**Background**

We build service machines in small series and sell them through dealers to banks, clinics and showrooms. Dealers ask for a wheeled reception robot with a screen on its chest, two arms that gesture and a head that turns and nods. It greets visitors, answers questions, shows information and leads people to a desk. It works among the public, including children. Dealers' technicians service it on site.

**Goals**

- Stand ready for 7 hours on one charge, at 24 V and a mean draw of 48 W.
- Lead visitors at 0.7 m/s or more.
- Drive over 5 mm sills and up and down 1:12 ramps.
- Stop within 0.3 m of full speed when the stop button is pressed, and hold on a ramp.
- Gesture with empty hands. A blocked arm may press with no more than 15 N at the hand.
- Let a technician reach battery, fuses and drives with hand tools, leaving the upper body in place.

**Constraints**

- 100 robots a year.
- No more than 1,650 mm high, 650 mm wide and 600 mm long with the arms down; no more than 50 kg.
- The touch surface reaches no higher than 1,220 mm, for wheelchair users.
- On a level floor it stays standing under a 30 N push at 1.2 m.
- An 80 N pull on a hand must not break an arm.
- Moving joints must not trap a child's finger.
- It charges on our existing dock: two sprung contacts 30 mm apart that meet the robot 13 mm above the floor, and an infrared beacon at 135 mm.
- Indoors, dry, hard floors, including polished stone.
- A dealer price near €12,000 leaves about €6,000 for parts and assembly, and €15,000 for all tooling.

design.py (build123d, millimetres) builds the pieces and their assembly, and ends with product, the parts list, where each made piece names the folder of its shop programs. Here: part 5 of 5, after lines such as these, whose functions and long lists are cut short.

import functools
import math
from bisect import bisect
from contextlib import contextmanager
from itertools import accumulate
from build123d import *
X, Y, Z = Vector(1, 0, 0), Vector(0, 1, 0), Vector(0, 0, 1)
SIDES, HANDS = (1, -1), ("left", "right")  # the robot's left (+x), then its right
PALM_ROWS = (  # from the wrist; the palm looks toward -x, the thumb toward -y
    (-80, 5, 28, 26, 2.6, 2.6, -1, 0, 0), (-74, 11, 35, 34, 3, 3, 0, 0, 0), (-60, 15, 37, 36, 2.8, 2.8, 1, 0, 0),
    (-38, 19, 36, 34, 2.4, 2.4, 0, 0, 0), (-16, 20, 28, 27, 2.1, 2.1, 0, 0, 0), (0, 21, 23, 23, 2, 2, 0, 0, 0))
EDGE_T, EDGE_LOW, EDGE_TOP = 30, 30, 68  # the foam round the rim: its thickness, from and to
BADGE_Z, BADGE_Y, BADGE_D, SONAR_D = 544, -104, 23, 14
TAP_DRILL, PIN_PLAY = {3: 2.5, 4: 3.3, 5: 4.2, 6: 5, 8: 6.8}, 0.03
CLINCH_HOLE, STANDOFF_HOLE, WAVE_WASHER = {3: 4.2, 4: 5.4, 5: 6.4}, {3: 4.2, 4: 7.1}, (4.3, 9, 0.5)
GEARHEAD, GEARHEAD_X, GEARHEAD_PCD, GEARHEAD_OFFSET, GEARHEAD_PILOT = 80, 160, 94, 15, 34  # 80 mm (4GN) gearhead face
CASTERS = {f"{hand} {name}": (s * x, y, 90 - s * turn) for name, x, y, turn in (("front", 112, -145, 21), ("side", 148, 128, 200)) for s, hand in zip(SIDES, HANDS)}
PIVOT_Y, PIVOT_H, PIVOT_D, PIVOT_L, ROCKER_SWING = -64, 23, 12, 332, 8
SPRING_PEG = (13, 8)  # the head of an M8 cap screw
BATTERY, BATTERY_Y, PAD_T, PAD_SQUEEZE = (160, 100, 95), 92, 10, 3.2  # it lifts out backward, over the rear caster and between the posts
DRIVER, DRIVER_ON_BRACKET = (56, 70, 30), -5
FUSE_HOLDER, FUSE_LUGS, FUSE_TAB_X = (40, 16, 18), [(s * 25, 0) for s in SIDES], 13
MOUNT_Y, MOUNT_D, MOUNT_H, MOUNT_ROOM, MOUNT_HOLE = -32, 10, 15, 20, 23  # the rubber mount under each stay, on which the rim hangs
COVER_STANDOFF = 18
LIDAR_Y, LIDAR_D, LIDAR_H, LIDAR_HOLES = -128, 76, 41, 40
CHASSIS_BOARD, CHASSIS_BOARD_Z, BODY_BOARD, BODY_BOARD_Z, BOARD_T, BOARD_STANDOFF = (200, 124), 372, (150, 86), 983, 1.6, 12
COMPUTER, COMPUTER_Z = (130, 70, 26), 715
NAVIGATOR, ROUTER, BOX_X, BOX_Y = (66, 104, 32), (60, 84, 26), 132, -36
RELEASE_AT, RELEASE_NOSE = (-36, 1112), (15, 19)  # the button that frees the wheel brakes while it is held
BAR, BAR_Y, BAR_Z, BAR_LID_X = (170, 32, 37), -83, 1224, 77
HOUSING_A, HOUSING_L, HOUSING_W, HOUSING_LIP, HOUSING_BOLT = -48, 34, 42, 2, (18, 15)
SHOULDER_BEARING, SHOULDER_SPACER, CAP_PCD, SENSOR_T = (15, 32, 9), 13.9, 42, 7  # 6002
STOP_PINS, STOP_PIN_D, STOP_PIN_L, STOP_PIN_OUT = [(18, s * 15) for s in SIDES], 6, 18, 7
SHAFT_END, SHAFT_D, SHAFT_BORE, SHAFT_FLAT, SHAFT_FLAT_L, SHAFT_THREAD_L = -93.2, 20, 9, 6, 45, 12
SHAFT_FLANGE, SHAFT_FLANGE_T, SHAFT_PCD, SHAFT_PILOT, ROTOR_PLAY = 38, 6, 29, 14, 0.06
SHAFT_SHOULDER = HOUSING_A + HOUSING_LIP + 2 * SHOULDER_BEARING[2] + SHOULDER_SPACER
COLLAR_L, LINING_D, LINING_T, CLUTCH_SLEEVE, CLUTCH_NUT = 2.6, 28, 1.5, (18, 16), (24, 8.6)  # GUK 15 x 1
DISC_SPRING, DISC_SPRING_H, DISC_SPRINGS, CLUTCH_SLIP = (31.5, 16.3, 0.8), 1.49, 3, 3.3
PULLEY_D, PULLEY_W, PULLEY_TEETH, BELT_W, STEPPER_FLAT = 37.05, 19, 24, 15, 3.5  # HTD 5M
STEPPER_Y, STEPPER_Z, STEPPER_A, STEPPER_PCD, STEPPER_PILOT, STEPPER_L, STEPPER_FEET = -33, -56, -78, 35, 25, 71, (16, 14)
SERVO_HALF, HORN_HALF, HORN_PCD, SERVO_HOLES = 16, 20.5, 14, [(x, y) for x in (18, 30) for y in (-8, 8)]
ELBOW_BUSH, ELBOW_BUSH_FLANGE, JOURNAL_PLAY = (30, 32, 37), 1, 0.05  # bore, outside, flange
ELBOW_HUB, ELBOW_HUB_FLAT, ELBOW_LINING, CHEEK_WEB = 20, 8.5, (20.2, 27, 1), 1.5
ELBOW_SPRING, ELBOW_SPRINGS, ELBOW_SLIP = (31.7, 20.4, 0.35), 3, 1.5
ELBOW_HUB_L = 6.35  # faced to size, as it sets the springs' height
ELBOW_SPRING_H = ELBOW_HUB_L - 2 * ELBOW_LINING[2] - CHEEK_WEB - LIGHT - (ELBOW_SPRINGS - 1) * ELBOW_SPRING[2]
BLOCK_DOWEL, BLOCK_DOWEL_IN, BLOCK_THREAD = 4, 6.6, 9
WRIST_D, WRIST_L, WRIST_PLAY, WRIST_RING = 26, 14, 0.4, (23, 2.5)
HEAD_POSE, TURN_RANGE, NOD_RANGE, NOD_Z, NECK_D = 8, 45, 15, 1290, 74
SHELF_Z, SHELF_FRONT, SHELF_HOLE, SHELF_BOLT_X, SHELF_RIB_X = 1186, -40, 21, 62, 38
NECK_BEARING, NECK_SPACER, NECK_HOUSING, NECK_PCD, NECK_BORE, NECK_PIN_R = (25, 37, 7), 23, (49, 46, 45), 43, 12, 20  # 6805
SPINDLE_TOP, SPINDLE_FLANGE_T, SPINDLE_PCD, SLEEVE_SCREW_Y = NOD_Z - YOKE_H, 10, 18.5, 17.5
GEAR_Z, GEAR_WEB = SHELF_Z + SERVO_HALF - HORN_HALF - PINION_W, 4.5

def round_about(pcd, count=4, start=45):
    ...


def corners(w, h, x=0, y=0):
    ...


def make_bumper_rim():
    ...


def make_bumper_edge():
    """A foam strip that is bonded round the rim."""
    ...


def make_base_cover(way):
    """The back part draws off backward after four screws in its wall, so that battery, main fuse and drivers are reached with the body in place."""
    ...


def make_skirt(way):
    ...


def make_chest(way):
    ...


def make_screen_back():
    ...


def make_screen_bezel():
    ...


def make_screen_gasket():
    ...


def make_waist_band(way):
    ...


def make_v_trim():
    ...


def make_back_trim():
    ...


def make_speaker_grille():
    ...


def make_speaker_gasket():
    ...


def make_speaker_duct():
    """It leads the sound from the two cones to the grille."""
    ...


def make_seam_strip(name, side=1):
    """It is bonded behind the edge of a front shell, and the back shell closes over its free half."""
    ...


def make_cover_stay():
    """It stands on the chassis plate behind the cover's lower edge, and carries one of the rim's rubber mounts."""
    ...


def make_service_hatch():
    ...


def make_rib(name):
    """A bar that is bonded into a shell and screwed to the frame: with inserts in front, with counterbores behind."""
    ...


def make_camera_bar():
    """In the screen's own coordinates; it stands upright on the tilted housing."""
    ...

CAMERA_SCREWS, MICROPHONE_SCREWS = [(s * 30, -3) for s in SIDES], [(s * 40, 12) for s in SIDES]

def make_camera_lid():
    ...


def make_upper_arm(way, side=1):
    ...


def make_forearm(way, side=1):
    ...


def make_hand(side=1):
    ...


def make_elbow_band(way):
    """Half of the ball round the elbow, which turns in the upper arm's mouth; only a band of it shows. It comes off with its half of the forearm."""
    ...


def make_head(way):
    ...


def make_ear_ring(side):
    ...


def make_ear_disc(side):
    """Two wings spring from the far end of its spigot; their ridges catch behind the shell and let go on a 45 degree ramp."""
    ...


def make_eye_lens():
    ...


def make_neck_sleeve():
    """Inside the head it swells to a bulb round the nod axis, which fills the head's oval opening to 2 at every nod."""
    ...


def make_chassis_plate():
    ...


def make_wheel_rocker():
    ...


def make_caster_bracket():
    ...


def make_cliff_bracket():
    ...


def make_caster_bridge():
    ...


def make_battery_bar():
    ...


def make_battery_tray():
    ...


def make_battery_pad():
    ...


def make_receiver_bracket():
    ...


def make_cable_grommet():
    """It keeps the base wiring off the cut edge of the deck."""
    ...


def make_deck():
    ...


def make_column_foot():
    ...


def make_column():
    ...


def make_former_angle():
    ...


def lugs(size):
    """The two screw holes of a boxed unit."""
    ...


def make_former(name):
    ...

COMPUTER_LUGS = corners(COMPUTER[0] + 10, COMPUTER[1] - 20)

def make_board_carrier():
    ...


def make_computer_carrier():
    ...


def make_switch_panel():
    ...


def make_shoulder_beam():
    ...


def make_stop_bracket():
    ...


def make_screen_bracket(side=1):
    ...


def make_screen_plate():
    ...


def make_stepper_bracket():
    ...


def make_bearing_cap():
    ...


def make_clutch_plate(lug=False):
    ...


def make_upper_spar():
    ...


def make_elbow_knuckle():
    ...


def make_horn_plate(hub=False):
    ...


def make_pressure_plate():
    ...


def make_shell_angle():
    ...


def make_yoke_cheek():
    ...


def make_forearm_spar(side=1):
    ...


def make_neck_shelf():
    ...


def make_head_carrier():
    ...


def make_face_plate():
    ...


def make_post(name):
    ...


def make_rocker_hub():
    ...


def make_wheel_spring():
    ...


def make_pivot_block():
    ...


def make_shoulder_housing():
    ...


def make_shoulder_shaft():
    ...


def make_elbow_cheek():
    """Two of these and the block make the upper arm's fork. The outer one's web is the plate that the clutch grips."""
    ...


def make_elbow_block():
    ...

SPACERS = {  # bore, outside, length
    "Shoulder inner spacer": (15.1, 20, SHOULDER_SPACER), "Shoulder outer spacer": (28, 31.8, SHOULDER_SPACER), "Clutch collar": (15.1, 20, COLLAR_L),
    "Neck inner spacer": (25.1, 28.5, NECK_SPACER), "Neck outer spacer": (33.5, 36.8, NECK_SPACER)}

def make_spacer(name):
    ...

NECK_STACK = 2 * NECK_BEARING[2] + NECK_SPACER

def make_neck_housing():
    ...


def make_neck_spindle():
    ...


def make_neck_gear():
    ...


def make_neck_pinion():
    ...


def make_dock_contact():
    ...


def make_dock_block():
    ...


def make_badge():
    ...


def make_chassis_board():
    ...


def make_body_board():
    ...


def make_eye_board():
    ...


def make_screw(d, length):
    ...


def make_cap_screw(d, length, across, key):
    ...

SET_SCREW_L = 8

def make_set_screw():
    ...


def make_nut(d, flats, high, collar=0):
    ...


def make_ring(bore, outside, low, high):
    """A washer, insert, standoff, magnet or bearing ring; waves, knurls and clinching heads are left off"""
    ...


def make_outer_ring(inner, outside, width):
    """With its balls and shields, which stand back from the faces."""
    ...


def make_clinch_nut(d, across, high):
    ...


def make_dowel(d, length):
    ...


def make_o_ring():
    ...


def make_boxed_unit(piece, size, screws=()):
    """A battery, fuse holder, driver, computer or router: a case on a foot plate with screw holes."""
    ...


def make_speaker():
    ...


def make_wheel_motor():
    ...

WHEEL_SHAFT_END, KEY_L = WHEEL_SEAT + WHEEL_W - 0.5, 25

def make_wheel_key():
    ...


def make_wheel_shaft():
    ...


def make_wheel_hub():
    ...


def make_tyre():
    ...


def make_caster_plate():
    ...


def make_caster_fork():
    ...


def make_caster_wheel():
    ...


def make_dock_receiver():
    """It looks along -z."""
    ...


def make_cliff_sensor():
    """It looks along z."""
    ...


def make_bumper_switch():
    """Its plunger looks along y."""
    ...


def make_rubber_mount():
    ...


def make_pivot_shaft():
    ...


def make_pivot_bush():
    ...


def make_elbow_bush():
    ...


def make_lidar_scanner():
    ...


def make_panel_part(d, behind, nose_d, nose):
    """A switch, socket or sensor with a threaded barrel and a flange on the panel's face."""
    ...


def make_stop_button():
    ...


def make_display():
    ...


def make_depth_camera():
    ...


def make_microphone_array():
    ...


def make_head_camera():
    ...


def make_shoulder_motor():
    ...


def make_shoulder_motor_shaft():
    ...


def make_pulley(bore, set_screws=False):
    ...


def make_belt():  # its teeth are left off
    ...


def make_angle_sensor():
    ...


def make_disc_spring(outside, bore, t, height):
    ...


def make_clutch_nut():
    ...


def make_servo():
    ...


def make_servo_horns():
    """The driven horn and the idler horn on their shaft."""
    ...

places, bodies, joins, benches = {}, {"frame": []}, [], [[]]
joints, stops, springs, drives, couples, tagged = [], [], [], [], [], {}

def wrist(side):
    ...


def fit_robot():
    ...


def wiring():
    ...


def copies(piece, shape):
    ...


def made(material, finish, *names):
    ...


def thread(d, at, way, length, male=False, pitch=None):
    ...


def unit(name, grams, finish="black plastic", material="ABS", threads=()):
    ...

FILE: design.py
def tolerances():
    """The bearing seats, and the lengths that close each stack of bearings or springs; the two spacers of a stack are faced as a pair."""
    fit = lambda d, z, size: {"at": [0, d / 2, z], "size": size, "ra": 1.6}
    face = lambda d, z, band: {"at": [0, d / 2, z], "place": band}
    (shaft, shoulder_seat, _), (spindle, neck_seat, _), top = SHOULDER_BEARING, NECK_BEARING, SHELF_Z + NECK_STACK - SPINDLE_TOP
    table = {  # the datum face's diameter and height, then the features
        "Shoulder housing": (shoulder_seat + 5, HOUSING_L, fit(shoulder_seat, HOUSING_L / 2, "H7"), face(shoulder_seat - 2, HOUSING_LIP, 0.05)),
        "Shoulder shaft": (shaft + 2, SHAFT_SHOULDER, fit(shaft, HOUSING_A + HOUSING_L / 2, "h7")),
        "Neck housing": (neck_seat + 6, 0, fit(neck_seat, NECK_STACK / 2, "H7"), face(neck_seat - 2, NECK_STACK + 0.1, 0.05)),
        "Neck spindle": (spindle + 2, top, fit(spindle, top - NECK_STACK / 2, "h7")),
        "Neck gear": (spindle + 2, SHELF_Z - GEAR_Z, fit(spindle + 0.06, GEAR_WEB + 4, "H9")),
        "Horn hub": (0, 0, face(0, ELBOW_HUB_L, 0.03)),
        **{name: ((bore + outside) / 2, 0, face((bore + outside) / 2, length, 0.02), fit(outside, length / 2, "h11") if "outer" in name else fit(bore, length / 2, "H11"))
           for name, (bore, outside, length) in SPACERS.items() if "spacer" in name}}
    return {name: {"general": "ISO 2768-mK", "datums": [[0, d / 2, z]], "features": features} for name, (d, z, *features) in table.items()}


WHITE, PURPLE, DARK_PURPLE, LILAC = "#f6f3f0 paint", "#3f1a66 paint", "#2e1a42 paint", "#e2d6e6 paint"
GEARMOTOR = "brushless DC motor 24 V 60 W with 30:1 spur gearhead, 4.6 N m at 100 rpm, Hall sensors, encoder and spring-applied brake 0.08 N m"  # 0.191 N m x 30 x 81%
STEPPER = "NEMA 17 stepper motor 1.5 A with 19:1 planetary gearhead 42 mm, 3 N m lasting, 5 N m peak, 250 N radial"  # the motor holds 0.4 N m x 19 x 80%
SERVO = "bus servo 24 V 2.9 N m 0.7 A, 345:1 metal gears, magnetic encoder"
ANGLE_SENSOR = "hollow shaft absolute magnetic encoder, 20 mm bore, 3.3 V"
WHEEL, CASTER = "drive wheel 150 x 36, rubber tyre, 12 mm keyed bore", "swivel castor 50 mm, 40 kg"

if __name__ == "__main__":
    fit_robot()
    assembly = Compound(children=[
        *copies("Base cover front", make_base_cover(-1)),  # Base cover front
        *copies("Base cover back", make_base_cover(1)),  # Base cover back
        *copies("Skirt front", make_skirt(-1)),  # Skirt front
        *copies("Skirt back", make_skirt(1)),  # Skirt back
        *copies("Chest front", make_chest(-1)),  # Chest front
        *copies("Chest back", make_chest(1)),  # Chest back
        *copies("Screen back", make_screen_back()),  # Screen back
        *copies("Bumper rim", make_bumper_rim()),  # Bumper rim
        *copies("Screen bezel", make_screen_bezel()),  # Screen bezel
        *copies("Camera lid", make_camera_lid()),  # Camera lid
        *copies("Face shell", make_head(-1)),  # Face shell
        *copies("Head back", make_head(1)),  # Head back
        *copies("Back trim", make_back_trim()),  # Back trim
        *copies("Waist band front", make_waist_band(-1)),  # Waist band front
        *copies("Waist band back", make_waist_band(1)),  # Waist band back
        *copies("Camera bar", make_camera_bar()),  # Camera bar
        *copies("Neck sleeve", make_neck_sleeve()),  # Neck sleeve
        *copies("Service hatch", make_service_hatch()),  # Service hatch
        *copies("Left upper arm front", make_upper_arm(-1, 1)),  # Left upper arm front
        *copies("Right upper arm front", make_upper_arm(-1, -1)),  # Right upper arm front
        *copies("Left upper arm back", make_upper_arm(1, 1)),  # Left upper arm back
        *copies("Right upper arm back", make_upper_arm(1, -1)),  # Right upper arm back
        *copies("Left forearm front", make_forearm(-1, 1)),  # Left forearm front
        *copies("Right forearm front", make_forearm(-1, -1)),  # Right forearm front
        *copies("Left forearm back", make_forearm(1, 1)),  # Left forearm back
        *copies("Right forearm back", make_forearm(1, -1)),  # Right forearm back
        *copies("Left hand", make_hand(1)),  # Left hand
        *copies("Right hand", make_hand(-1)),  # Right hand
        *copies("V trim", make_v_trim()),  # V trim
        *copies("Speaker grille", make_speaker_grille()),  # Speaker grille
        *copies("Left ear ring", make_ear_ring(1)),  # Left ear ring
        *copies("Right ear ring", make_ear_ring(-1)),  # Right ear ring
        *copies("Elbow band front", make_elbow_band(-1)),  # Elbow band front
        *copies("Elbow band back", make_elbow_band(1)),  # Elbow band back
        *copies("Left ear disc", make_ear_disc(1)),  # Left ear disc
        *copies("Right ear disc", make_ear_disc(-1)),  # Right ear disc
        *copies("Dock block", make_dock_block()),  # Dock block
        *copies("Cable grommet", make_cable_grommet()),  # Cable grommet
        *copies("Hem front rib", make_rib("Hem front rib")),  # Hem front rib
        *copies("Hip front rib", make_rib("Hip front rib")),  # Hip front rib
        *copies("Waist front rib", make_rib("Waist front rib")),  # Waist front rib
        *copies("Collar rib", make_rib("Collar rib")),  # Collar rib
        *copies("Hem rear rib", make_rib("Hem rear rib")),  # Hem rear rib
        *copies("Hip rear rib", make_rib("Hip rear rib")),  # Hip rear rib
        *copies("Lower back rib", make_rib("Lower back rib")),  # Lower back rib
        *copies("Upper back rib", make_rib("Upper back rib")),  # Upper back rib
        *copies("Chin rib", make_rib("Chin rib")),  # Chin rib
        *copies("Brow rib", make_rib("Brow rib")),  # Brow rib
        *copies("Nape rib", make_rib("Nape rib")),  # Nape rib
        *copies("Crown rib", make_rib("Crown rib")),  # Crown rib
        *copies("Left base seam strip", make_seam_strip("base", 1)),  # Left base seam strip
        *copies("Right base seam strip", make_seam_strip("base", -1)),  # Right base seam strip
        *copies("Left hem seam strip", make_seam_strip("hem", 1)),  # Left hem seam strip
        *copies("Right hem seam strip", make_seam_strip("hem", -1)),  # Right hem seam strip
        *copies("Left hip seam strip", make_seam_strip("hip", 1)),  # Left hip seam strip
        *copies("Right hip seam strip", make_seam_strip("hip", -1)),  # Right hip seam strip
        *copies("Left chest seam strip", make_seam_strip("chest", 1)),  # Left chest seam strip
        *copies("Right chest seam strip", make_seam_strip("chest", -1)),  # Right chest seam strip
        *copies("Cover stay", make_cover_stay()),  # Cover stay
        *copies("Speaker duct", make_speaker_duct()),  # Speaker duct
        *copies("Speaker gasket", make_speaker_gasket()),  # Speaker gasket
        *copies("Eye lens", make_eye_lens()),  # Eye lens
        *copies("Battery pad", make_battery_pad()),  # Battery pad
        *copies("Screen gasket", make_screen_gasket()),  # Screen gasket
        *copies("Chassis plate", make_chassis_plate()),  # Chassis plate
        *copies("Column foot", make_column_foot()),  # Column foot
        *copies("Column", make_column()),  # Column
        *copies("Wheel rocker", make_wheel_rocker()),  # Wheel rocker
        *copies("Rocker hub", make_rocker_hub()),  # Rocker hub
        *copies("Pivot block", make_pivot_block()),  # Pivot block
        *copies("Caster bracket", make_caster_bracket()),  # Caster bracket
        *copies("Wheel spring", make_wheel_spring()),  # Wheel spring
        *copies("Cliff bracket", make_cliff_bracket()),  # Cliff bracket
        *copies("Caster bridge", make_caster_bridge()),  # Caster bridge
        *copies("Former angle", make_former_angle()),  # Former angle
        *copies("Switch panel", make_switch_panel()),  # Switch panel
        *copies("Stop bracket", make_stop_bracket()),  # Stop bracket
        *copies("Stepper bracket", make_stepper_bracket()),  # Stepper bracket
        *copies("Neck shelf", make_neck_shelf()),  # Neck shelf
        *copies("Clutch plate", make_clutch_plate()),  # Clutch plate
        *copies("Stop plate", make_clutch_plate(True)),  # Stop plate
        *copies("Deck", make_deck()),  # Deck
        *copies("Battery tray", make_battery_tray()),  # Battery tray
        *copies("Battery bar", make_battery_bar()),  # Battery bar
        *copies("Receiver bracket", make_receiver_bracket()),  # Receiver bracket
        *copies("Hem former", make_former("Hem")),  # Hem former
        *copies("Hip former", make_former("Hip")),  # Hip former
        *copies("Waist former", make_former("Waist")),  # Waist former
        *copies("Board carrier", make_board_carrier()),  # Board carrier
        *copies("Computer carrier", make_computer_carrier()),  # Computer carrier
        *copies("Shoulder beam", make_shoulder_beam()),  # Shoulder beam

        *copies("Left screen bracket", make_screen_bracket(1)),  # Left screen bracket
        *copies("Right screen bracket", make_screen_bracket(-1)),  # Right screen bracket
        *copies("Screen plate", make_screen_plate()),  # Screen plate
        *copies("Bearing cap", make_bearing_cap()),  # Bearing cap
        *copies("Elbow cheek", make_elbow_cheek()),  # Elbow cheek
        *copies("Shell angle", make_shell_angle()),  # Shell angle
        *copies("Left forearm spar", make_forearm_spar(1)),  # Left forearm spar
        *copies("Right forearm spar", make_forearm_spar(-1)),  # Right forearm spar
        *copies("Yoke cheek", make_yoke_cheek()),  # Yoke cheek
        *copies("Head carrier", make_head_carrier()),  # Head carrier
        *copies("Face plate", make_face_plate()),  # Face plate
        *copies("Deck post", make_post("Deck post")),  # Deck post
        *copies("Battery post", make_post("Battery post")),  # Battery post
        *copies("Elbow block", make_elbow_block()),  # Elbow block
        *copies("Elbow knuckle", make_elbow_knuckle()),  # Elbow knuckle
        *copies("Horn disc", make_horn_plate()),  # Horn disc
        *copies("Horn hub", make_horn_plate(True)),  # Horn hub
        *copies("Pressure plate", make_pressure_plate()),  # Pressure plate
        *copies("Shoulder shaft", make_shoulder_shaft()),  # Shoulder shaft
        *copies("Upper spar", make_upper_spar()),  # Upper spar
        *copies("Shoulder housing", make_shoulder_housing()),  # Shoulder housing
        *copies("Neck housing", make_neck_housing()),  # Neck housing
        *copies("Neck spindle", make_neck_spindle()),  # Neck spindle
        *copies("Badge", make_badge()),  # Badge
        *copies("Shoulder inner spacer", make_spacer("Shoulder inner spacer")),  # Shoulder inner spacer
        *copies("Shoulder outer spacer", make_spacer("Shoulder outer spacer")),  # Shoulder outer spacer
        *copies("Clutch collar", make_spacer("Clutch collar")),  # Clutch collar
        *copies("Neck inner spacer", make_spacer("Neck inner spacer")),  # Neck inner spacer
        *copies("Neck outer spacer", make_spacer("Neck outer spacer")),  # Neck outer spacer
        *copies("Neck gear", make_neck_gear()),  # Neck gear
        *copies("Dock contact", make_dock_contact()),  # Dock contact
        *copies("Neck pinion", make_neck_pinion()),  # Neck pinion
        *copies("Chassis board", make_chassis_board()),  # Chassis board
        *copies("Body board", make_body_board()),  # Body board
        *copies("Eye board", make_eye_board()),  # Eye board
        *copies("Set screw with thread lock", make_set_screw()),  # Set screw with thread lock
        *copies("Cap screw M8x10 with thread lock", make_cap_screw(8, 10, SPRING_PEG[0], 6)),  # Cap screw M8x10 with thread lock
        *copies("Lock nut M8", make_nut(8, 13, 6.8, 2.4)),  # Lock nut M8
        *copies("Clinch nut M3", make_clinch_nut(3, 6.3, 1.5)),  # Clinch nut M3
        *copies("Clinch nut M4", make_clinch_nut(4, 7.9, 2)),  # Clinch nut M4
        *copies("Clinch nut M5", make_clinch_nut(5, 8.7, 2)),  # Clinch nut M5
        *copies("Standoff M3", make_ring(3, STANDOFF_HOLE[3], 0, BOARD_STANDOFF)),  # Standoff M3
        *copies("Standoff M4", make_ring(4, STANDOFF_HOLE[4], 0, COVER_STANDOFF)),  # Standoff M4
        *copies("Insert M3", make_ring(3, 4, -5, 0)),  # Insert M3
        *copies("Insert M4", make_ring(4, 5, -6, 0)),  # Insert M4
        *copies("Dowel 3x8", make_dowel(3, 8)),  # Dowel 3x8
        *copies("Dowel 4x10", make_dowel(BLOCK_DOWEL, 10)),  # Dowel 4x10
        *copies("Dowel 4x16", make_dowel(BLOCK_DOWEL, 16)),  # Dowel 4x16
        *copies("Dowel 6x18", make_dowel(STOP_PIN_D, STOP_PIN_L)),  # Dowel 6x18
        *copies("Magnet", make_ring(0, 8, 0, 3)),  # Magnet
        *copies("Wrist friction ring", make_o_ring()),  # Wrist friction ring
        *copies("Bearing 6002 inner ring", make_ring(SHOULDER_BEARING[0], 20.4, 0, SHOULDER_BEARING[2])),  # Bearing 6002 inner ring
        *copies("Bearing 6002 outer ring", make_outer_ring(20.4, *SHOULDER_BEARING[1:])),  # Bearing 6002 outer ring
        *copies("Bearing 6805 inner ring", make_ring(NECK_BEARING[0], 28.8, 0, NECK_BEARING[2])),  # Bearing 6805 inner ring
        *copies("Bearing 6805 outer ring", make_outer_ring(28.8, *NECK_BEARING[1:])),  # Bearing 6805 outer ring
        *copies("Washer M4", make_ring(4.3, 12, 0, 1)),  # Washer M4
        *copies("Wave washer M4", make_ring(*WAVE_WASHER[:2], 0, WAVE_WASHER[2])),  # Wave washer M4
        *copies("Wheel washer", make_ring(5.3, 20, 0, 1.2)),  # Wheel washer
        *copies("Wheel key", make_wheel_key()),  # Wheel key
        *copies("Panel nut M12", make_nut(12, 15, 3)),  # Panel nut M12
        *copies("Panel nut M14", make_nut(14, 17, 3)),  # Panel nut M14
        *copies("Panel nut M19", make_nut(19, 22, 3)),  # Panel nut M19
        *copies("Panel nut M22", make_nut(22, 27, 3)),  # Panel nut M22
        *copies("Clutch nut", make_clutch_nut()),  # Clutch nut
        *copies("Disc spring", make_disc_spring(*DISC_SPRING, DISC_SPRING_H)),  # Disc spring
        *copies("Clutch sleeve", make_ring(SHOULDER_BEARING[0] + PIN_PLAY, CLUTCH_SLEEVE[0], 0, CLUTCH_SLEEVE[1])),  # Clutch sleeve
        *copies("Clutch lining", make_ring(15.2, LINING_D, 0, LINING_T)),  # Clutch lining
        *copies("Elbow lining", make_ring(*ELBOW_LINING[:2], 0, ELBOW_LINING[2])),  # Elbow lining
        *copies("Elbow disc spring", make_disc_spring(*ELBOW_SPRING, ELBOW_SPRING_H)),  # Elbow disc spring
        *copies("Elbow bush", make_elbow_bush()),  # Elbow bush
        *copies("Shoulder pulley", make_pulley(CLUTCH_SLEEVE[0] + 0.06)),  # Shoulder pulley
        *copies("Motor pulley", make_pulley(8.02, set_screws=True)),  # Motor pulley
        *copies("Belt", make_belt()),  # Belt
        *copies("Wheel motor", make_wheel_motor()),  # Wheel motor
        *copies("Wheel motor shaft", make_wheel_shaft()),  # Wheel motor shaft
        *copies("Wheel hub", make_wheel_hub()),  # Wheel hub
        *copies("Tyre", make_tyre()),  # Tyre
        *copies("Caster plate", make_caster_plate()),  # Caster plate
        *copies("Caster fork", make_caster_fork()),  # Caster fork
        *copies("Caster wheel", make_caster_wheel()),  # Caster wheel
        *copies("Pivot shaft", make_pivot_shaft()),  # Pivot shaft
        *copies("Pivot bush", make_pivot_bush()),  # Pivot bush
        *copies("Rubber mount", make_rubber_mount()),  # Rubber mount
        *copies("Bumper edge", make_bumper_edge()),  # Bumper edge
        *copies("Bumper switch", make_bumper_switch()),  # Bumper switch
        *copies("Shoulder motor", make_shoulder_motor()),  # Shoulder motor
        *copies("Shoulder motor shaft", make_shoulder_motor_shaft()),  # Shoulder motor shaft
        *copies("Angle sensor", make_angle_sensor()),  # Angle sensor
        *copies("Angle sensor rotor", make_ring(SHAFT_D + ROTOR_PLAY, 25.8, 0.3, SENSOR_T)),  # Angle sensor rotor
        *copies("Servo", make_servo()),  # Servo
        *copies("Servo horns", make_servo_horns()),  # Servo horns
        *copies("Battery", make_boxed_unit("Battery", BATTERY)),  # Battery
        *copies("Main fuse holder", make_boxed_unit("Main fuse holder", FUSE_HOLDER, FUSE_LUGS)),  # Main fuse holder
        *copies("Wheel driver", make_boxed_unit("Wheel driver", DRIVER, lugs(DRIVER))),  # Wheel driver
        *copies("Navigation computer", make_boxed_unit("Navigation computer", NAVIGATOR, lugs(NAVIGATOR))),  # Navigation computer
        *copies("Interface computer", make_boxed_unit("Interface computer", COMPUTER, COMPUTER_LUGS)),  # Interface computer
        *copies("Router", make_boxed_unit("Router", ROUTER, lugs(ROUTER))),  # Router
        *copies("Lidar scanner", make_lidar_scanner()),  # Lidar scanner
        *copies("Cliff sensor", make_cliff_sensor()),  # Cliff sensor
        *copies("Dock receiver", make_dock_receiver()),  # Dock receiver
        *copies("Front sonar", make_ring(0, SONAR_D, -22, 1.5)),  # Front sonar
        *copies("Rear sonar", make_panel_part(SONAR_D, 14, SONAR_D, 22)),  # Rear sonar
        *copies("Main switch", make_panel_part(19, 20, 15, 4)),  # Main switch
        *copies("Charge socket", make_panel_part(12, 12, 11, 8)),  # Charge socket
        *copies("Emergency stop button", make_stop_button()),  # Emergency stop button
        *copies("Brake release button", make_panel_part(19, 20, *RELEASE_NOSE)),  # Brake release button
        *copies("Speaker", make_speaker()),  # Speaker
        *copies("Display", make_display()),  # Display
        *copies("Depth camera", make_depth_camera()),  # Depth camera
        *copies("Microphone array", make_microphone_array()),  # Microphone array
        *copies("Head camera", make_head_camera()),  # Head camera
        *copies("Screw M3x6", make_screw(3, 6)),  # Screw M3x6
        *copies("Screw M3x6 with thread lock", make_screw(3, 6)),  # Screw M3x6 with thread lock
        *copies("Screw M3x8", make_screw(3, 8)),  # Screw M3x8
        *copies("Screw M3x8 with thread lock", make_screw(3, 8)),  # Screw M3x8 with thread lock
        *copies("Screw M3x10", make_screw(3, 10)),  # Screw M3x10
        *copies("Screw M3x10 with thread lock", make_screw(3, 10)),  # Screw M3x10 with thread lock
        *copies("Screw M3x12 with thread lock", make_screw(3, 12)),  # Screw M3x12 with thread lock
        *copies("Screw M3x16", make_screw(3, 16)),  # Screw M3x16
        *copies("Screw M4x8", make_screw(4, 8)),  # Screw M4x8
        *copies("Screw M4x8 with thread lock", make_screw(4, 8)),  # Screw M4x8 with thread lock
        *copies("Screw M4x10", make_screw(4, 10)),  # Screw M4x10
        *copies("Screw M4x10 with thread lock", make_screw(4, 10)),  # Screw M4x10 with thread lock
        *copies("Screw M4x12", make_screw(4, 12)),  # Screw M4x12
        *copies("Screw M4x12 with thread lock", make_screw(4, 12)),  # Screw M4x12 with thread lock
        *copies("Screw M4x16 with thread lock", make_screw(4, 16)),  # Screw M4x16 with thread lock
        *copies("Screw M5x8 with thread lock", make_screw(5, 8)),  # Screw M5x8 with thread lock
        *copies("Screw M5x10 with thread lock", make_screw(5, 10)),  # Screw M5x10 with thread lock
        *copies("Screw M5x12 with thread lock", make_screw(5, 12)),  # Screw M5x12 with thread lock
        *copies("Screw M5x16 with thread lock", make_screw(5, 16)),  # Screw M5x16 with thread lock
        *copies("Screw M8x25 with thread lock", make_screw(8, 25)),  # Screw M8x25 with thread lock
    ])

    product = {
        "name": "Wheeled reception robot with chest screen",
        "yearly": 100,
        "pieces": {
            **made("ABS", WHITE, "Base cover front", "Base cover back", "Skirt front", "Skirt back", "Chest front", "Chest back", "Screen back", "Screen bezel",
                   "Camera lid", "Face shell", "Head back"),
            **made("ABS", PURPLE, "Bumper rim", "Waist band front", "Waist band back"),
            **made("ABS", DARK_PURPLE, "Back trim"),
            **made("PA12", WHITE, "Camera bar", "Neck sleeve", "Service hatch", "Left upper arm front", "Right upper arm front", "Left upper arm back",
                   "Right upper arm back", "Left forearm front", "Right forearm front", "Left forearm back", "Right forearm back"),
            **made("resin", WHITE, "Left hand", "Right hand"),
            **made("PA12", DARK_PURPLE, "V trim", "Speaker grille", "Left ear ring", "Right ear ring", "Elbow band front", "Elbow band back"),
            **made("PA12", LILAC, "Left ear disc", "Right ear disc"),
            **made("PA12", "white plastic", "Dock block", "Cable grommet", "Hem front rib", "Hip front rib", "Waist front rib", "Collar rib", "Hem rear rib",
                   "Hip rear rib", "Lower back rib", "Upper back rib", "Chin rib", "Brow rib", "Nape rib", "Crown rib", "Cover stay", "Speaker duct",
                   *(name for name in places if name.endswith("seam strip"))),
            **made("acrylic", "#17121c plastic", "Eye lens"),
            **made("foam", "black rubber", "Battery pad", "Screen gasket", "Speaker gasket"),
            **made("mild steel S235", "dark grey paint", "Chassis plate", "Column foot", "Column"),
            **made("mild steel S235", "zinc steel", "Wheel rocker", "Caster bridge", "Former angle", "Switch panel", "Stop bracket", "Stepper bracket", "Neck shelf",
                   "Clutch plate", "Rocker hub", "Caster bracket", "Cliff bracket"),
            **made("spring steel", "zinc steel", "Wheel spring"),
            **made("wear steel 450 HB", "blackened steel", "Stop plate"),
            **made("aluminium 5052-H32", "aluminium", "Deck", "Battery tray", "Battery bar", "Receiver bracket", "Hem former", "Hip former", "Waist former",
                   "Board carrier", "Computer carrier", "Shoulder beam", "Left screen bracket", "Right screen bracket", "Screen plate", "Bearing cap",
                   "Shell angle", "Left forearm spar", "Right forearm spar", "Yoke cheek", "Head carrier", "Face plate"),
            **made("free-cutting steel 11SMnPb30", "zinc steel", "Deck post", "Battery post"),
            **made("steel C45", "blackened steel", "Shoulder shaft", "Neck pinion"),
            **made("aluminium 6061-T6", "aluminium", "Upper spar", "Shoulder housing", "Neck housing", "Neck spindle", "Badge", "Shoulder inner spacer",
                   "Shoulder outer spacer", "Clutch collar", "Neck inner spacer", "Neck outer spacer", "Pivot block", "Elbow cheek", "Elbow block", "Elbow knuckle"),
            **made("stainless steel 304", "stainless steel", "Horn disc", "Horn hub", "Pressure plate"),
            **made("brass C360", "brass", "Neck gear"),
            **made("brass C360", "nickel", "Dock contact"),
            **made("FR4", "green plastic", "Chassis board", "Body board", "Eye board"),
            **{name: {"bought": "ISO7380 " + name.split()[1]} for name in places if name.startswith("Screw M")},
            "Set screw with thread lock": {"bought": f"ISO4026 M5x{SET_SCREW_L}"},
            **{name: {"bought": "ISO4762 " + name.split()[2]} for name in places if name.startswith("Cap screw M")},
            "Wave washer M4": {"bought": "DIN137 M4"},
            "Lock nut M8": {"bought": "ISO7040 M8"},
            **{f"Clinch nut M{d}": {"bought": f"CLINCH M{d}"} for d in CLINCH_HOLE},
            "Standoff M3": {"bought": f"STANDOFF M3x{BOARD_STANDOFF}"},
            "Standoff M4": {"bought": f"STANDOFF M4x{COVER_STANDOFF}"},
            "Insert M3": {"bought": "INSERT M3x5"},
            "Insert M4": {"bought": "INSERT M4x6"},
            **{f"Dowel {size}": {"bought": f"ISO2338 {size}"} for size in ("3x8", "4x10", "4x16")},
            "Dowel 6x18": unit(f"hardened dowel pin ISO 8734 {STOP_PIN_D}x{STOP_PIN_L}", 4, "steel", "bearing steel 100Cr6"),
            "Magnet": {"bought": "MAGNET 8x3"},
            "Wrist friction ring": {"bought": "ORING {}x{}".format(*WRIST_RING)},
            **{f"Bearing {size} {which} ring": {"bought": f"BEARING {size}"} for size in (6002, 6805) for which in ("inner", "outer")},
            "Washer M4": unit("wide washer ISO 7093 M4", 1, "zinc steel", "steel"),
            "Wheel washer": unit("wide washer 5.3 x 20 x 1.2", 3, "zinc steel", "steel"),
            "Wheel key": unit(f"parallel key DIN 6885 4x4x{KEY_L}", 3, "steel", "steel"),
            **{f"Panel nut M{d}": unit(f"panel nut M{d}x1", grams, "brass", "brass", [thread(d, (0, 0, 0), Z, 3, pitch=1)]) for d, grams in ((12, 2), (SONAR_D, 2.4), (19, 3.4), (22, 6))},
            "Clutch nut": unit("self-locking slotted nut GUK M15x1", 14, "zinc steel", "steel", [thread(15, (0, 0, 0), Z, CLUTCH_NUT[1], pitch=1)]),
            "Disc spring": unit("disc spring DIN 2093 {} x {} x {}, free height 1.85".format(*DISC_SPRING), 3.6, "blackened steel", "spring steel"),
            "Clutch sleeve": unit("bronze plain bush 15 x {} x {}".format(*CLUTCH_SLEEVE), 10, "bronze", "phosphor bronze"),
            "Clutch lining": unit(f"friction lining {LINING_D} x 15.2 x {LINING_T}", 1, "#5a4630 plastic", "phenolic laminate"),
            "Elbow lining": unit("friction lining {1} x {0} x {2}".format(*ELBOW_LINING), 0.4, "#5a4630 plastic", "phenolic laminate"),
            "Elbow disc spring": unit("ball bearing disc spring {} x {} x {}, free height 1.1".format(*ELBOW_SPRING), 1.3, "blackened steel", "spring steel"),
            "Elbow bush": unit("flanged polymer plain bush {} x {} x 4, flange {}".format(*ELBOW_BUSH), 1, "dark grey plastic", "PA6-GF30"),
            "Shoulder pulley": unit("steel toothed pulley HTD 5M, 24 teeth, 18 mm bore, no flanges", 103, "blackened steel", "steel"),
            "Motor pulley": unit("toothed pulley HTD 5M, 24 teeth, 8 mm bore, two flanges", 49, "aluminium", "aluminium", [thread(5, way * 16 + Z * PULLEY_W / 2, -way, 12) for way in (X, Y)]),
            "Belt": unit("toothed belt HTD 250-5M-15", 14, "black rubber", "rubber"),
            "Wheel motor": unit(GEARMOTOR, 2630, "#23459a paint", "aluminium", [thread(5, (GEARHEAD_OFFSET + x, y, 0), -Z, 14) for x, y in round_about(GEARHEAD_PCD)]),
            "Wheel motor shaft": unit(GEARMOTOR, 75, "steel", "steel", [thread(5, (0, 0, WHEEL_SHAFT_END), -Z, 14)]),
            "Wheel hub": unit(WHEEL, 400, "aluminium", "aluminium"),
            "Tyre": unit(WHEEL, 240, "black rubber", "rubber"),
            **{f"Caster {part}": unit(CASTER, grams, finish, material)
               for part, grams, finish, material in (("plate", 80, "zinc steel", "steel"), ("fork", 80, "zinc steel", "steel"), ("wheel", 45, "grey plastic", "PA6"))},
            "Pivot shaft": unit(f"hardened and ground shaft {PIVOT_D} h6 x {PIVOT_L}, both ends tapped M5", 290, "chrome", "hardened shaft steel",
                                [thread(5, (0, 0, s * PIVOT_L / 2), Z * -s, 14) for s in SIDES]),
            "Pivot bush": unit("flanged plain bush ISO 3547 12 x 14 x 12, PTFE-lined", 5, "zinc steel", "steel"),
            "Rubber mount": unit(f"rubber mount {MOUNT_D} x {MOUNT_H}, M4 stud and M4 socket, 3 N/mm in shear", 4, "black rubber", "rubber NR",
                                 [thread(4, (0, 0, 0), Z, 5), thread(4, (0, 0, MOUNT_H), Z, 6, True)]),
            "Bumper switch": unit("plunger micro switch, normally closed, 0.5 mm pretravel, 5 mm overtravel", 8),
            "Bumper edge": unit(f"self-adhesive closed-cell foam strip {EDGE_TOP - EDGE_LOW} x {EDGE_T}, 1.7 m", 300, "black rubber", "foam"),
            "Main fuse holder": unit("blade fuse holder 32 V 30 A with 20 A fuse, 6.3 mm tabs", 16, material="PA6"),
            "Shoulder motor": unit(STEPPER, 550, "blackened steel", "steel", [thread(3, (x, y, 0), -Z, 8) for x, y in round_about(STEPPER_PCD)]),
            "Shoulder motor shaft": unit(STEPPER, 17, "steel", "steel"),
            "Angle sensor": unit(ANGLE_SENSOR, 16, material="PBT-GF30"),
            "Angle sensor rotor": unit(ANGLE_SENSOR, 5, material="PBT-GF30"),
            "Servo": unit(SERVO, 62, "black paint", "aluminium", [thread(3, (x, y, s * SERVO_HALF), Z * -s, 7) for x, y in SERVO_HOLES for s in SIDES]),
            "Servo horns": unit(SERVO, 10, "aluminium", "aluminium", [thread(3, (x, y, s * HORN_HALF), Z * -s, 4) for x, y in round_about(HORN_PCD) for s in SIDES]),
            "Battery": unit("lithium battery pack 24 V 15 Ah with protection board and thermistor", 2900, "#2c8a3c plastic"),
            "Wheel driver": unit("brushless motor driver 24 V 8 A with CAN bus", 160, "aluminium", "aluminium"),
            "Navigation computer": unit("navigation computer 12 V 8 W with inertial sensor", 260, "dark grey paint", "aluminium"),
            "Interface computer": unit("quad-core 1.8 GHz computer 12 V 10 W with audio amplifier", 280, "dark grey paint", "aluminium"),
            "Router": unit("Wi-Fi router 12 V 3 W", 90, "grey plastic"),
            "Lidar scanner": unit("360 degree lidar scanner 12 m, 5 V 2 W", 190, "#3a3230 plastic", "PC", [thread(4, (x, y, 0), Z, 8) for x, y in corners(LIDAR_HOLES, LIDAR_HOLES)]),
            "Cliff sensor": unit("time-of-flight cliff sensor 3.3 V, 1.2 m, 3 degree beam, 100 Hz", 4),
            "Dock receiver": unit("infrared docking receiver 3.3 V", 4),
            "Front sonar": unit("ultrasonic sensor 3.3 V, 1.5 m, plain barrel", 6),
            "Rear sonar": unit("ultrasonic sensor 3.3 V, 1.5 m, M14 barrel", 10, threads=[thread(SONAR_D, (0, 0, 0), -Z, 14, True, 1)]),
            "Main switch": unit("latching push switch 19 mm, 24 V 20 A", 22, "stainless steel", "stainless steel", [thread(19, (0, 0, 0), -Z, 20, True, 1)]),
            "Charge socket": unit("charging socket GX12, 3 pins, 5 A", 8, "chrome", "zinc", [thread(12, (0, 0, 0), -Z, 12, True, 1)]),
            "Emergency stop button": unit("emergency stop switch 22 mm, latching, normally closed, 24 V 3 A", 45, "#c81e1e plastic", "PA6", [thread(22, (0, 0, 0), -Z, 14, True, 1)]),
            "Brake release button": unit("momentary push switch 19 mm, normally open, 24 V 3 A", 14, "grey plastic", "PA6", [thread(19, (0, 0, 0), -Z, 20, True, 1)]),
            "Speaker": unit("boxed speaker 4 ohm 5 W", 70),
            "Display": unit("14 inch touch display module 1920 x 1080, USB-C, 5 V 7 W", 720, "#2c2d30 paint", "aluminium"),
            "Depth camera": unit("depth and colour camera module, USB 5 V 2 W", 60, "black paint", "aluminium", [thread(3, (x, y, -BAR[1]), Z, 6) for x, y in CAMERA_SCREWS]),
            "Microphone array": unit("four-microphone array, USB 5 V", 14, threads=[thread(3, (x, y, -BAR[1]), Z, 6) for x, y in MICROPHONE_SCREWS]),
            "Head camera": unit("2 megapixel camera module, USB 5 V", 8)},
        "tolerances": tolerances(),
        "bodies": bodies,
        "joins": joins,
        "joints": joints,
        "stops": stops,
        "springs": springs,
        "couples": couples,
        "drives": drives,
        "rolls": {"along": [0, -1, 0], "wheels": [[f"{hand} wheel", f"Tyre-{k}"] for k, hand in enumerate(HANDS, 1)]
                  + [[f"{name} caster wheel", tagged[f"{name} caster wheel"]] for name in (*CASTERS, "rear")]},
        # The rigid hands gesture, and carry nothing.
        "tools": [{"on": f"{hand.capitalize()} hand-1", "at": list((wrist(side) * Pos(0, 0, PALM_ROWS[1][0])).position), "payload_kg": 0} for side, hand in zip(SIDES, HANDS)],
        "harnesses": wiring(),
        "order": benches[0],
        "show": [
            {"move": {"roll": 300, "head turn": -HEAD_POSE}, "seconds": 1.3},
            {"move": {"head nod": 12, "right shoulder": 75, "right elbow": 65}, "seconds": 1.7},
            {"move": {"head nod": -6, "right elbow": 35}, "seconds": 0.5},
            {"move": {"head nod": 0, "right elbow": 65}, "seconds": 0.5},
            {"move": {"right shoulder": 0, "right elbow": 0, "left shoulder": 55, "left elbow": 35, "head turn": 35}, "seconds": 1.7},
            {"move": {"left shoulder": 0, "left elbow": 0, "head turn": -15, "roll": 600}, "seconds": 1.3}],
        "spec": {"grams": 42000,
                 "size": [630, None, 1500], "volts": 24, "watts": 48, "run_hours": 7}}
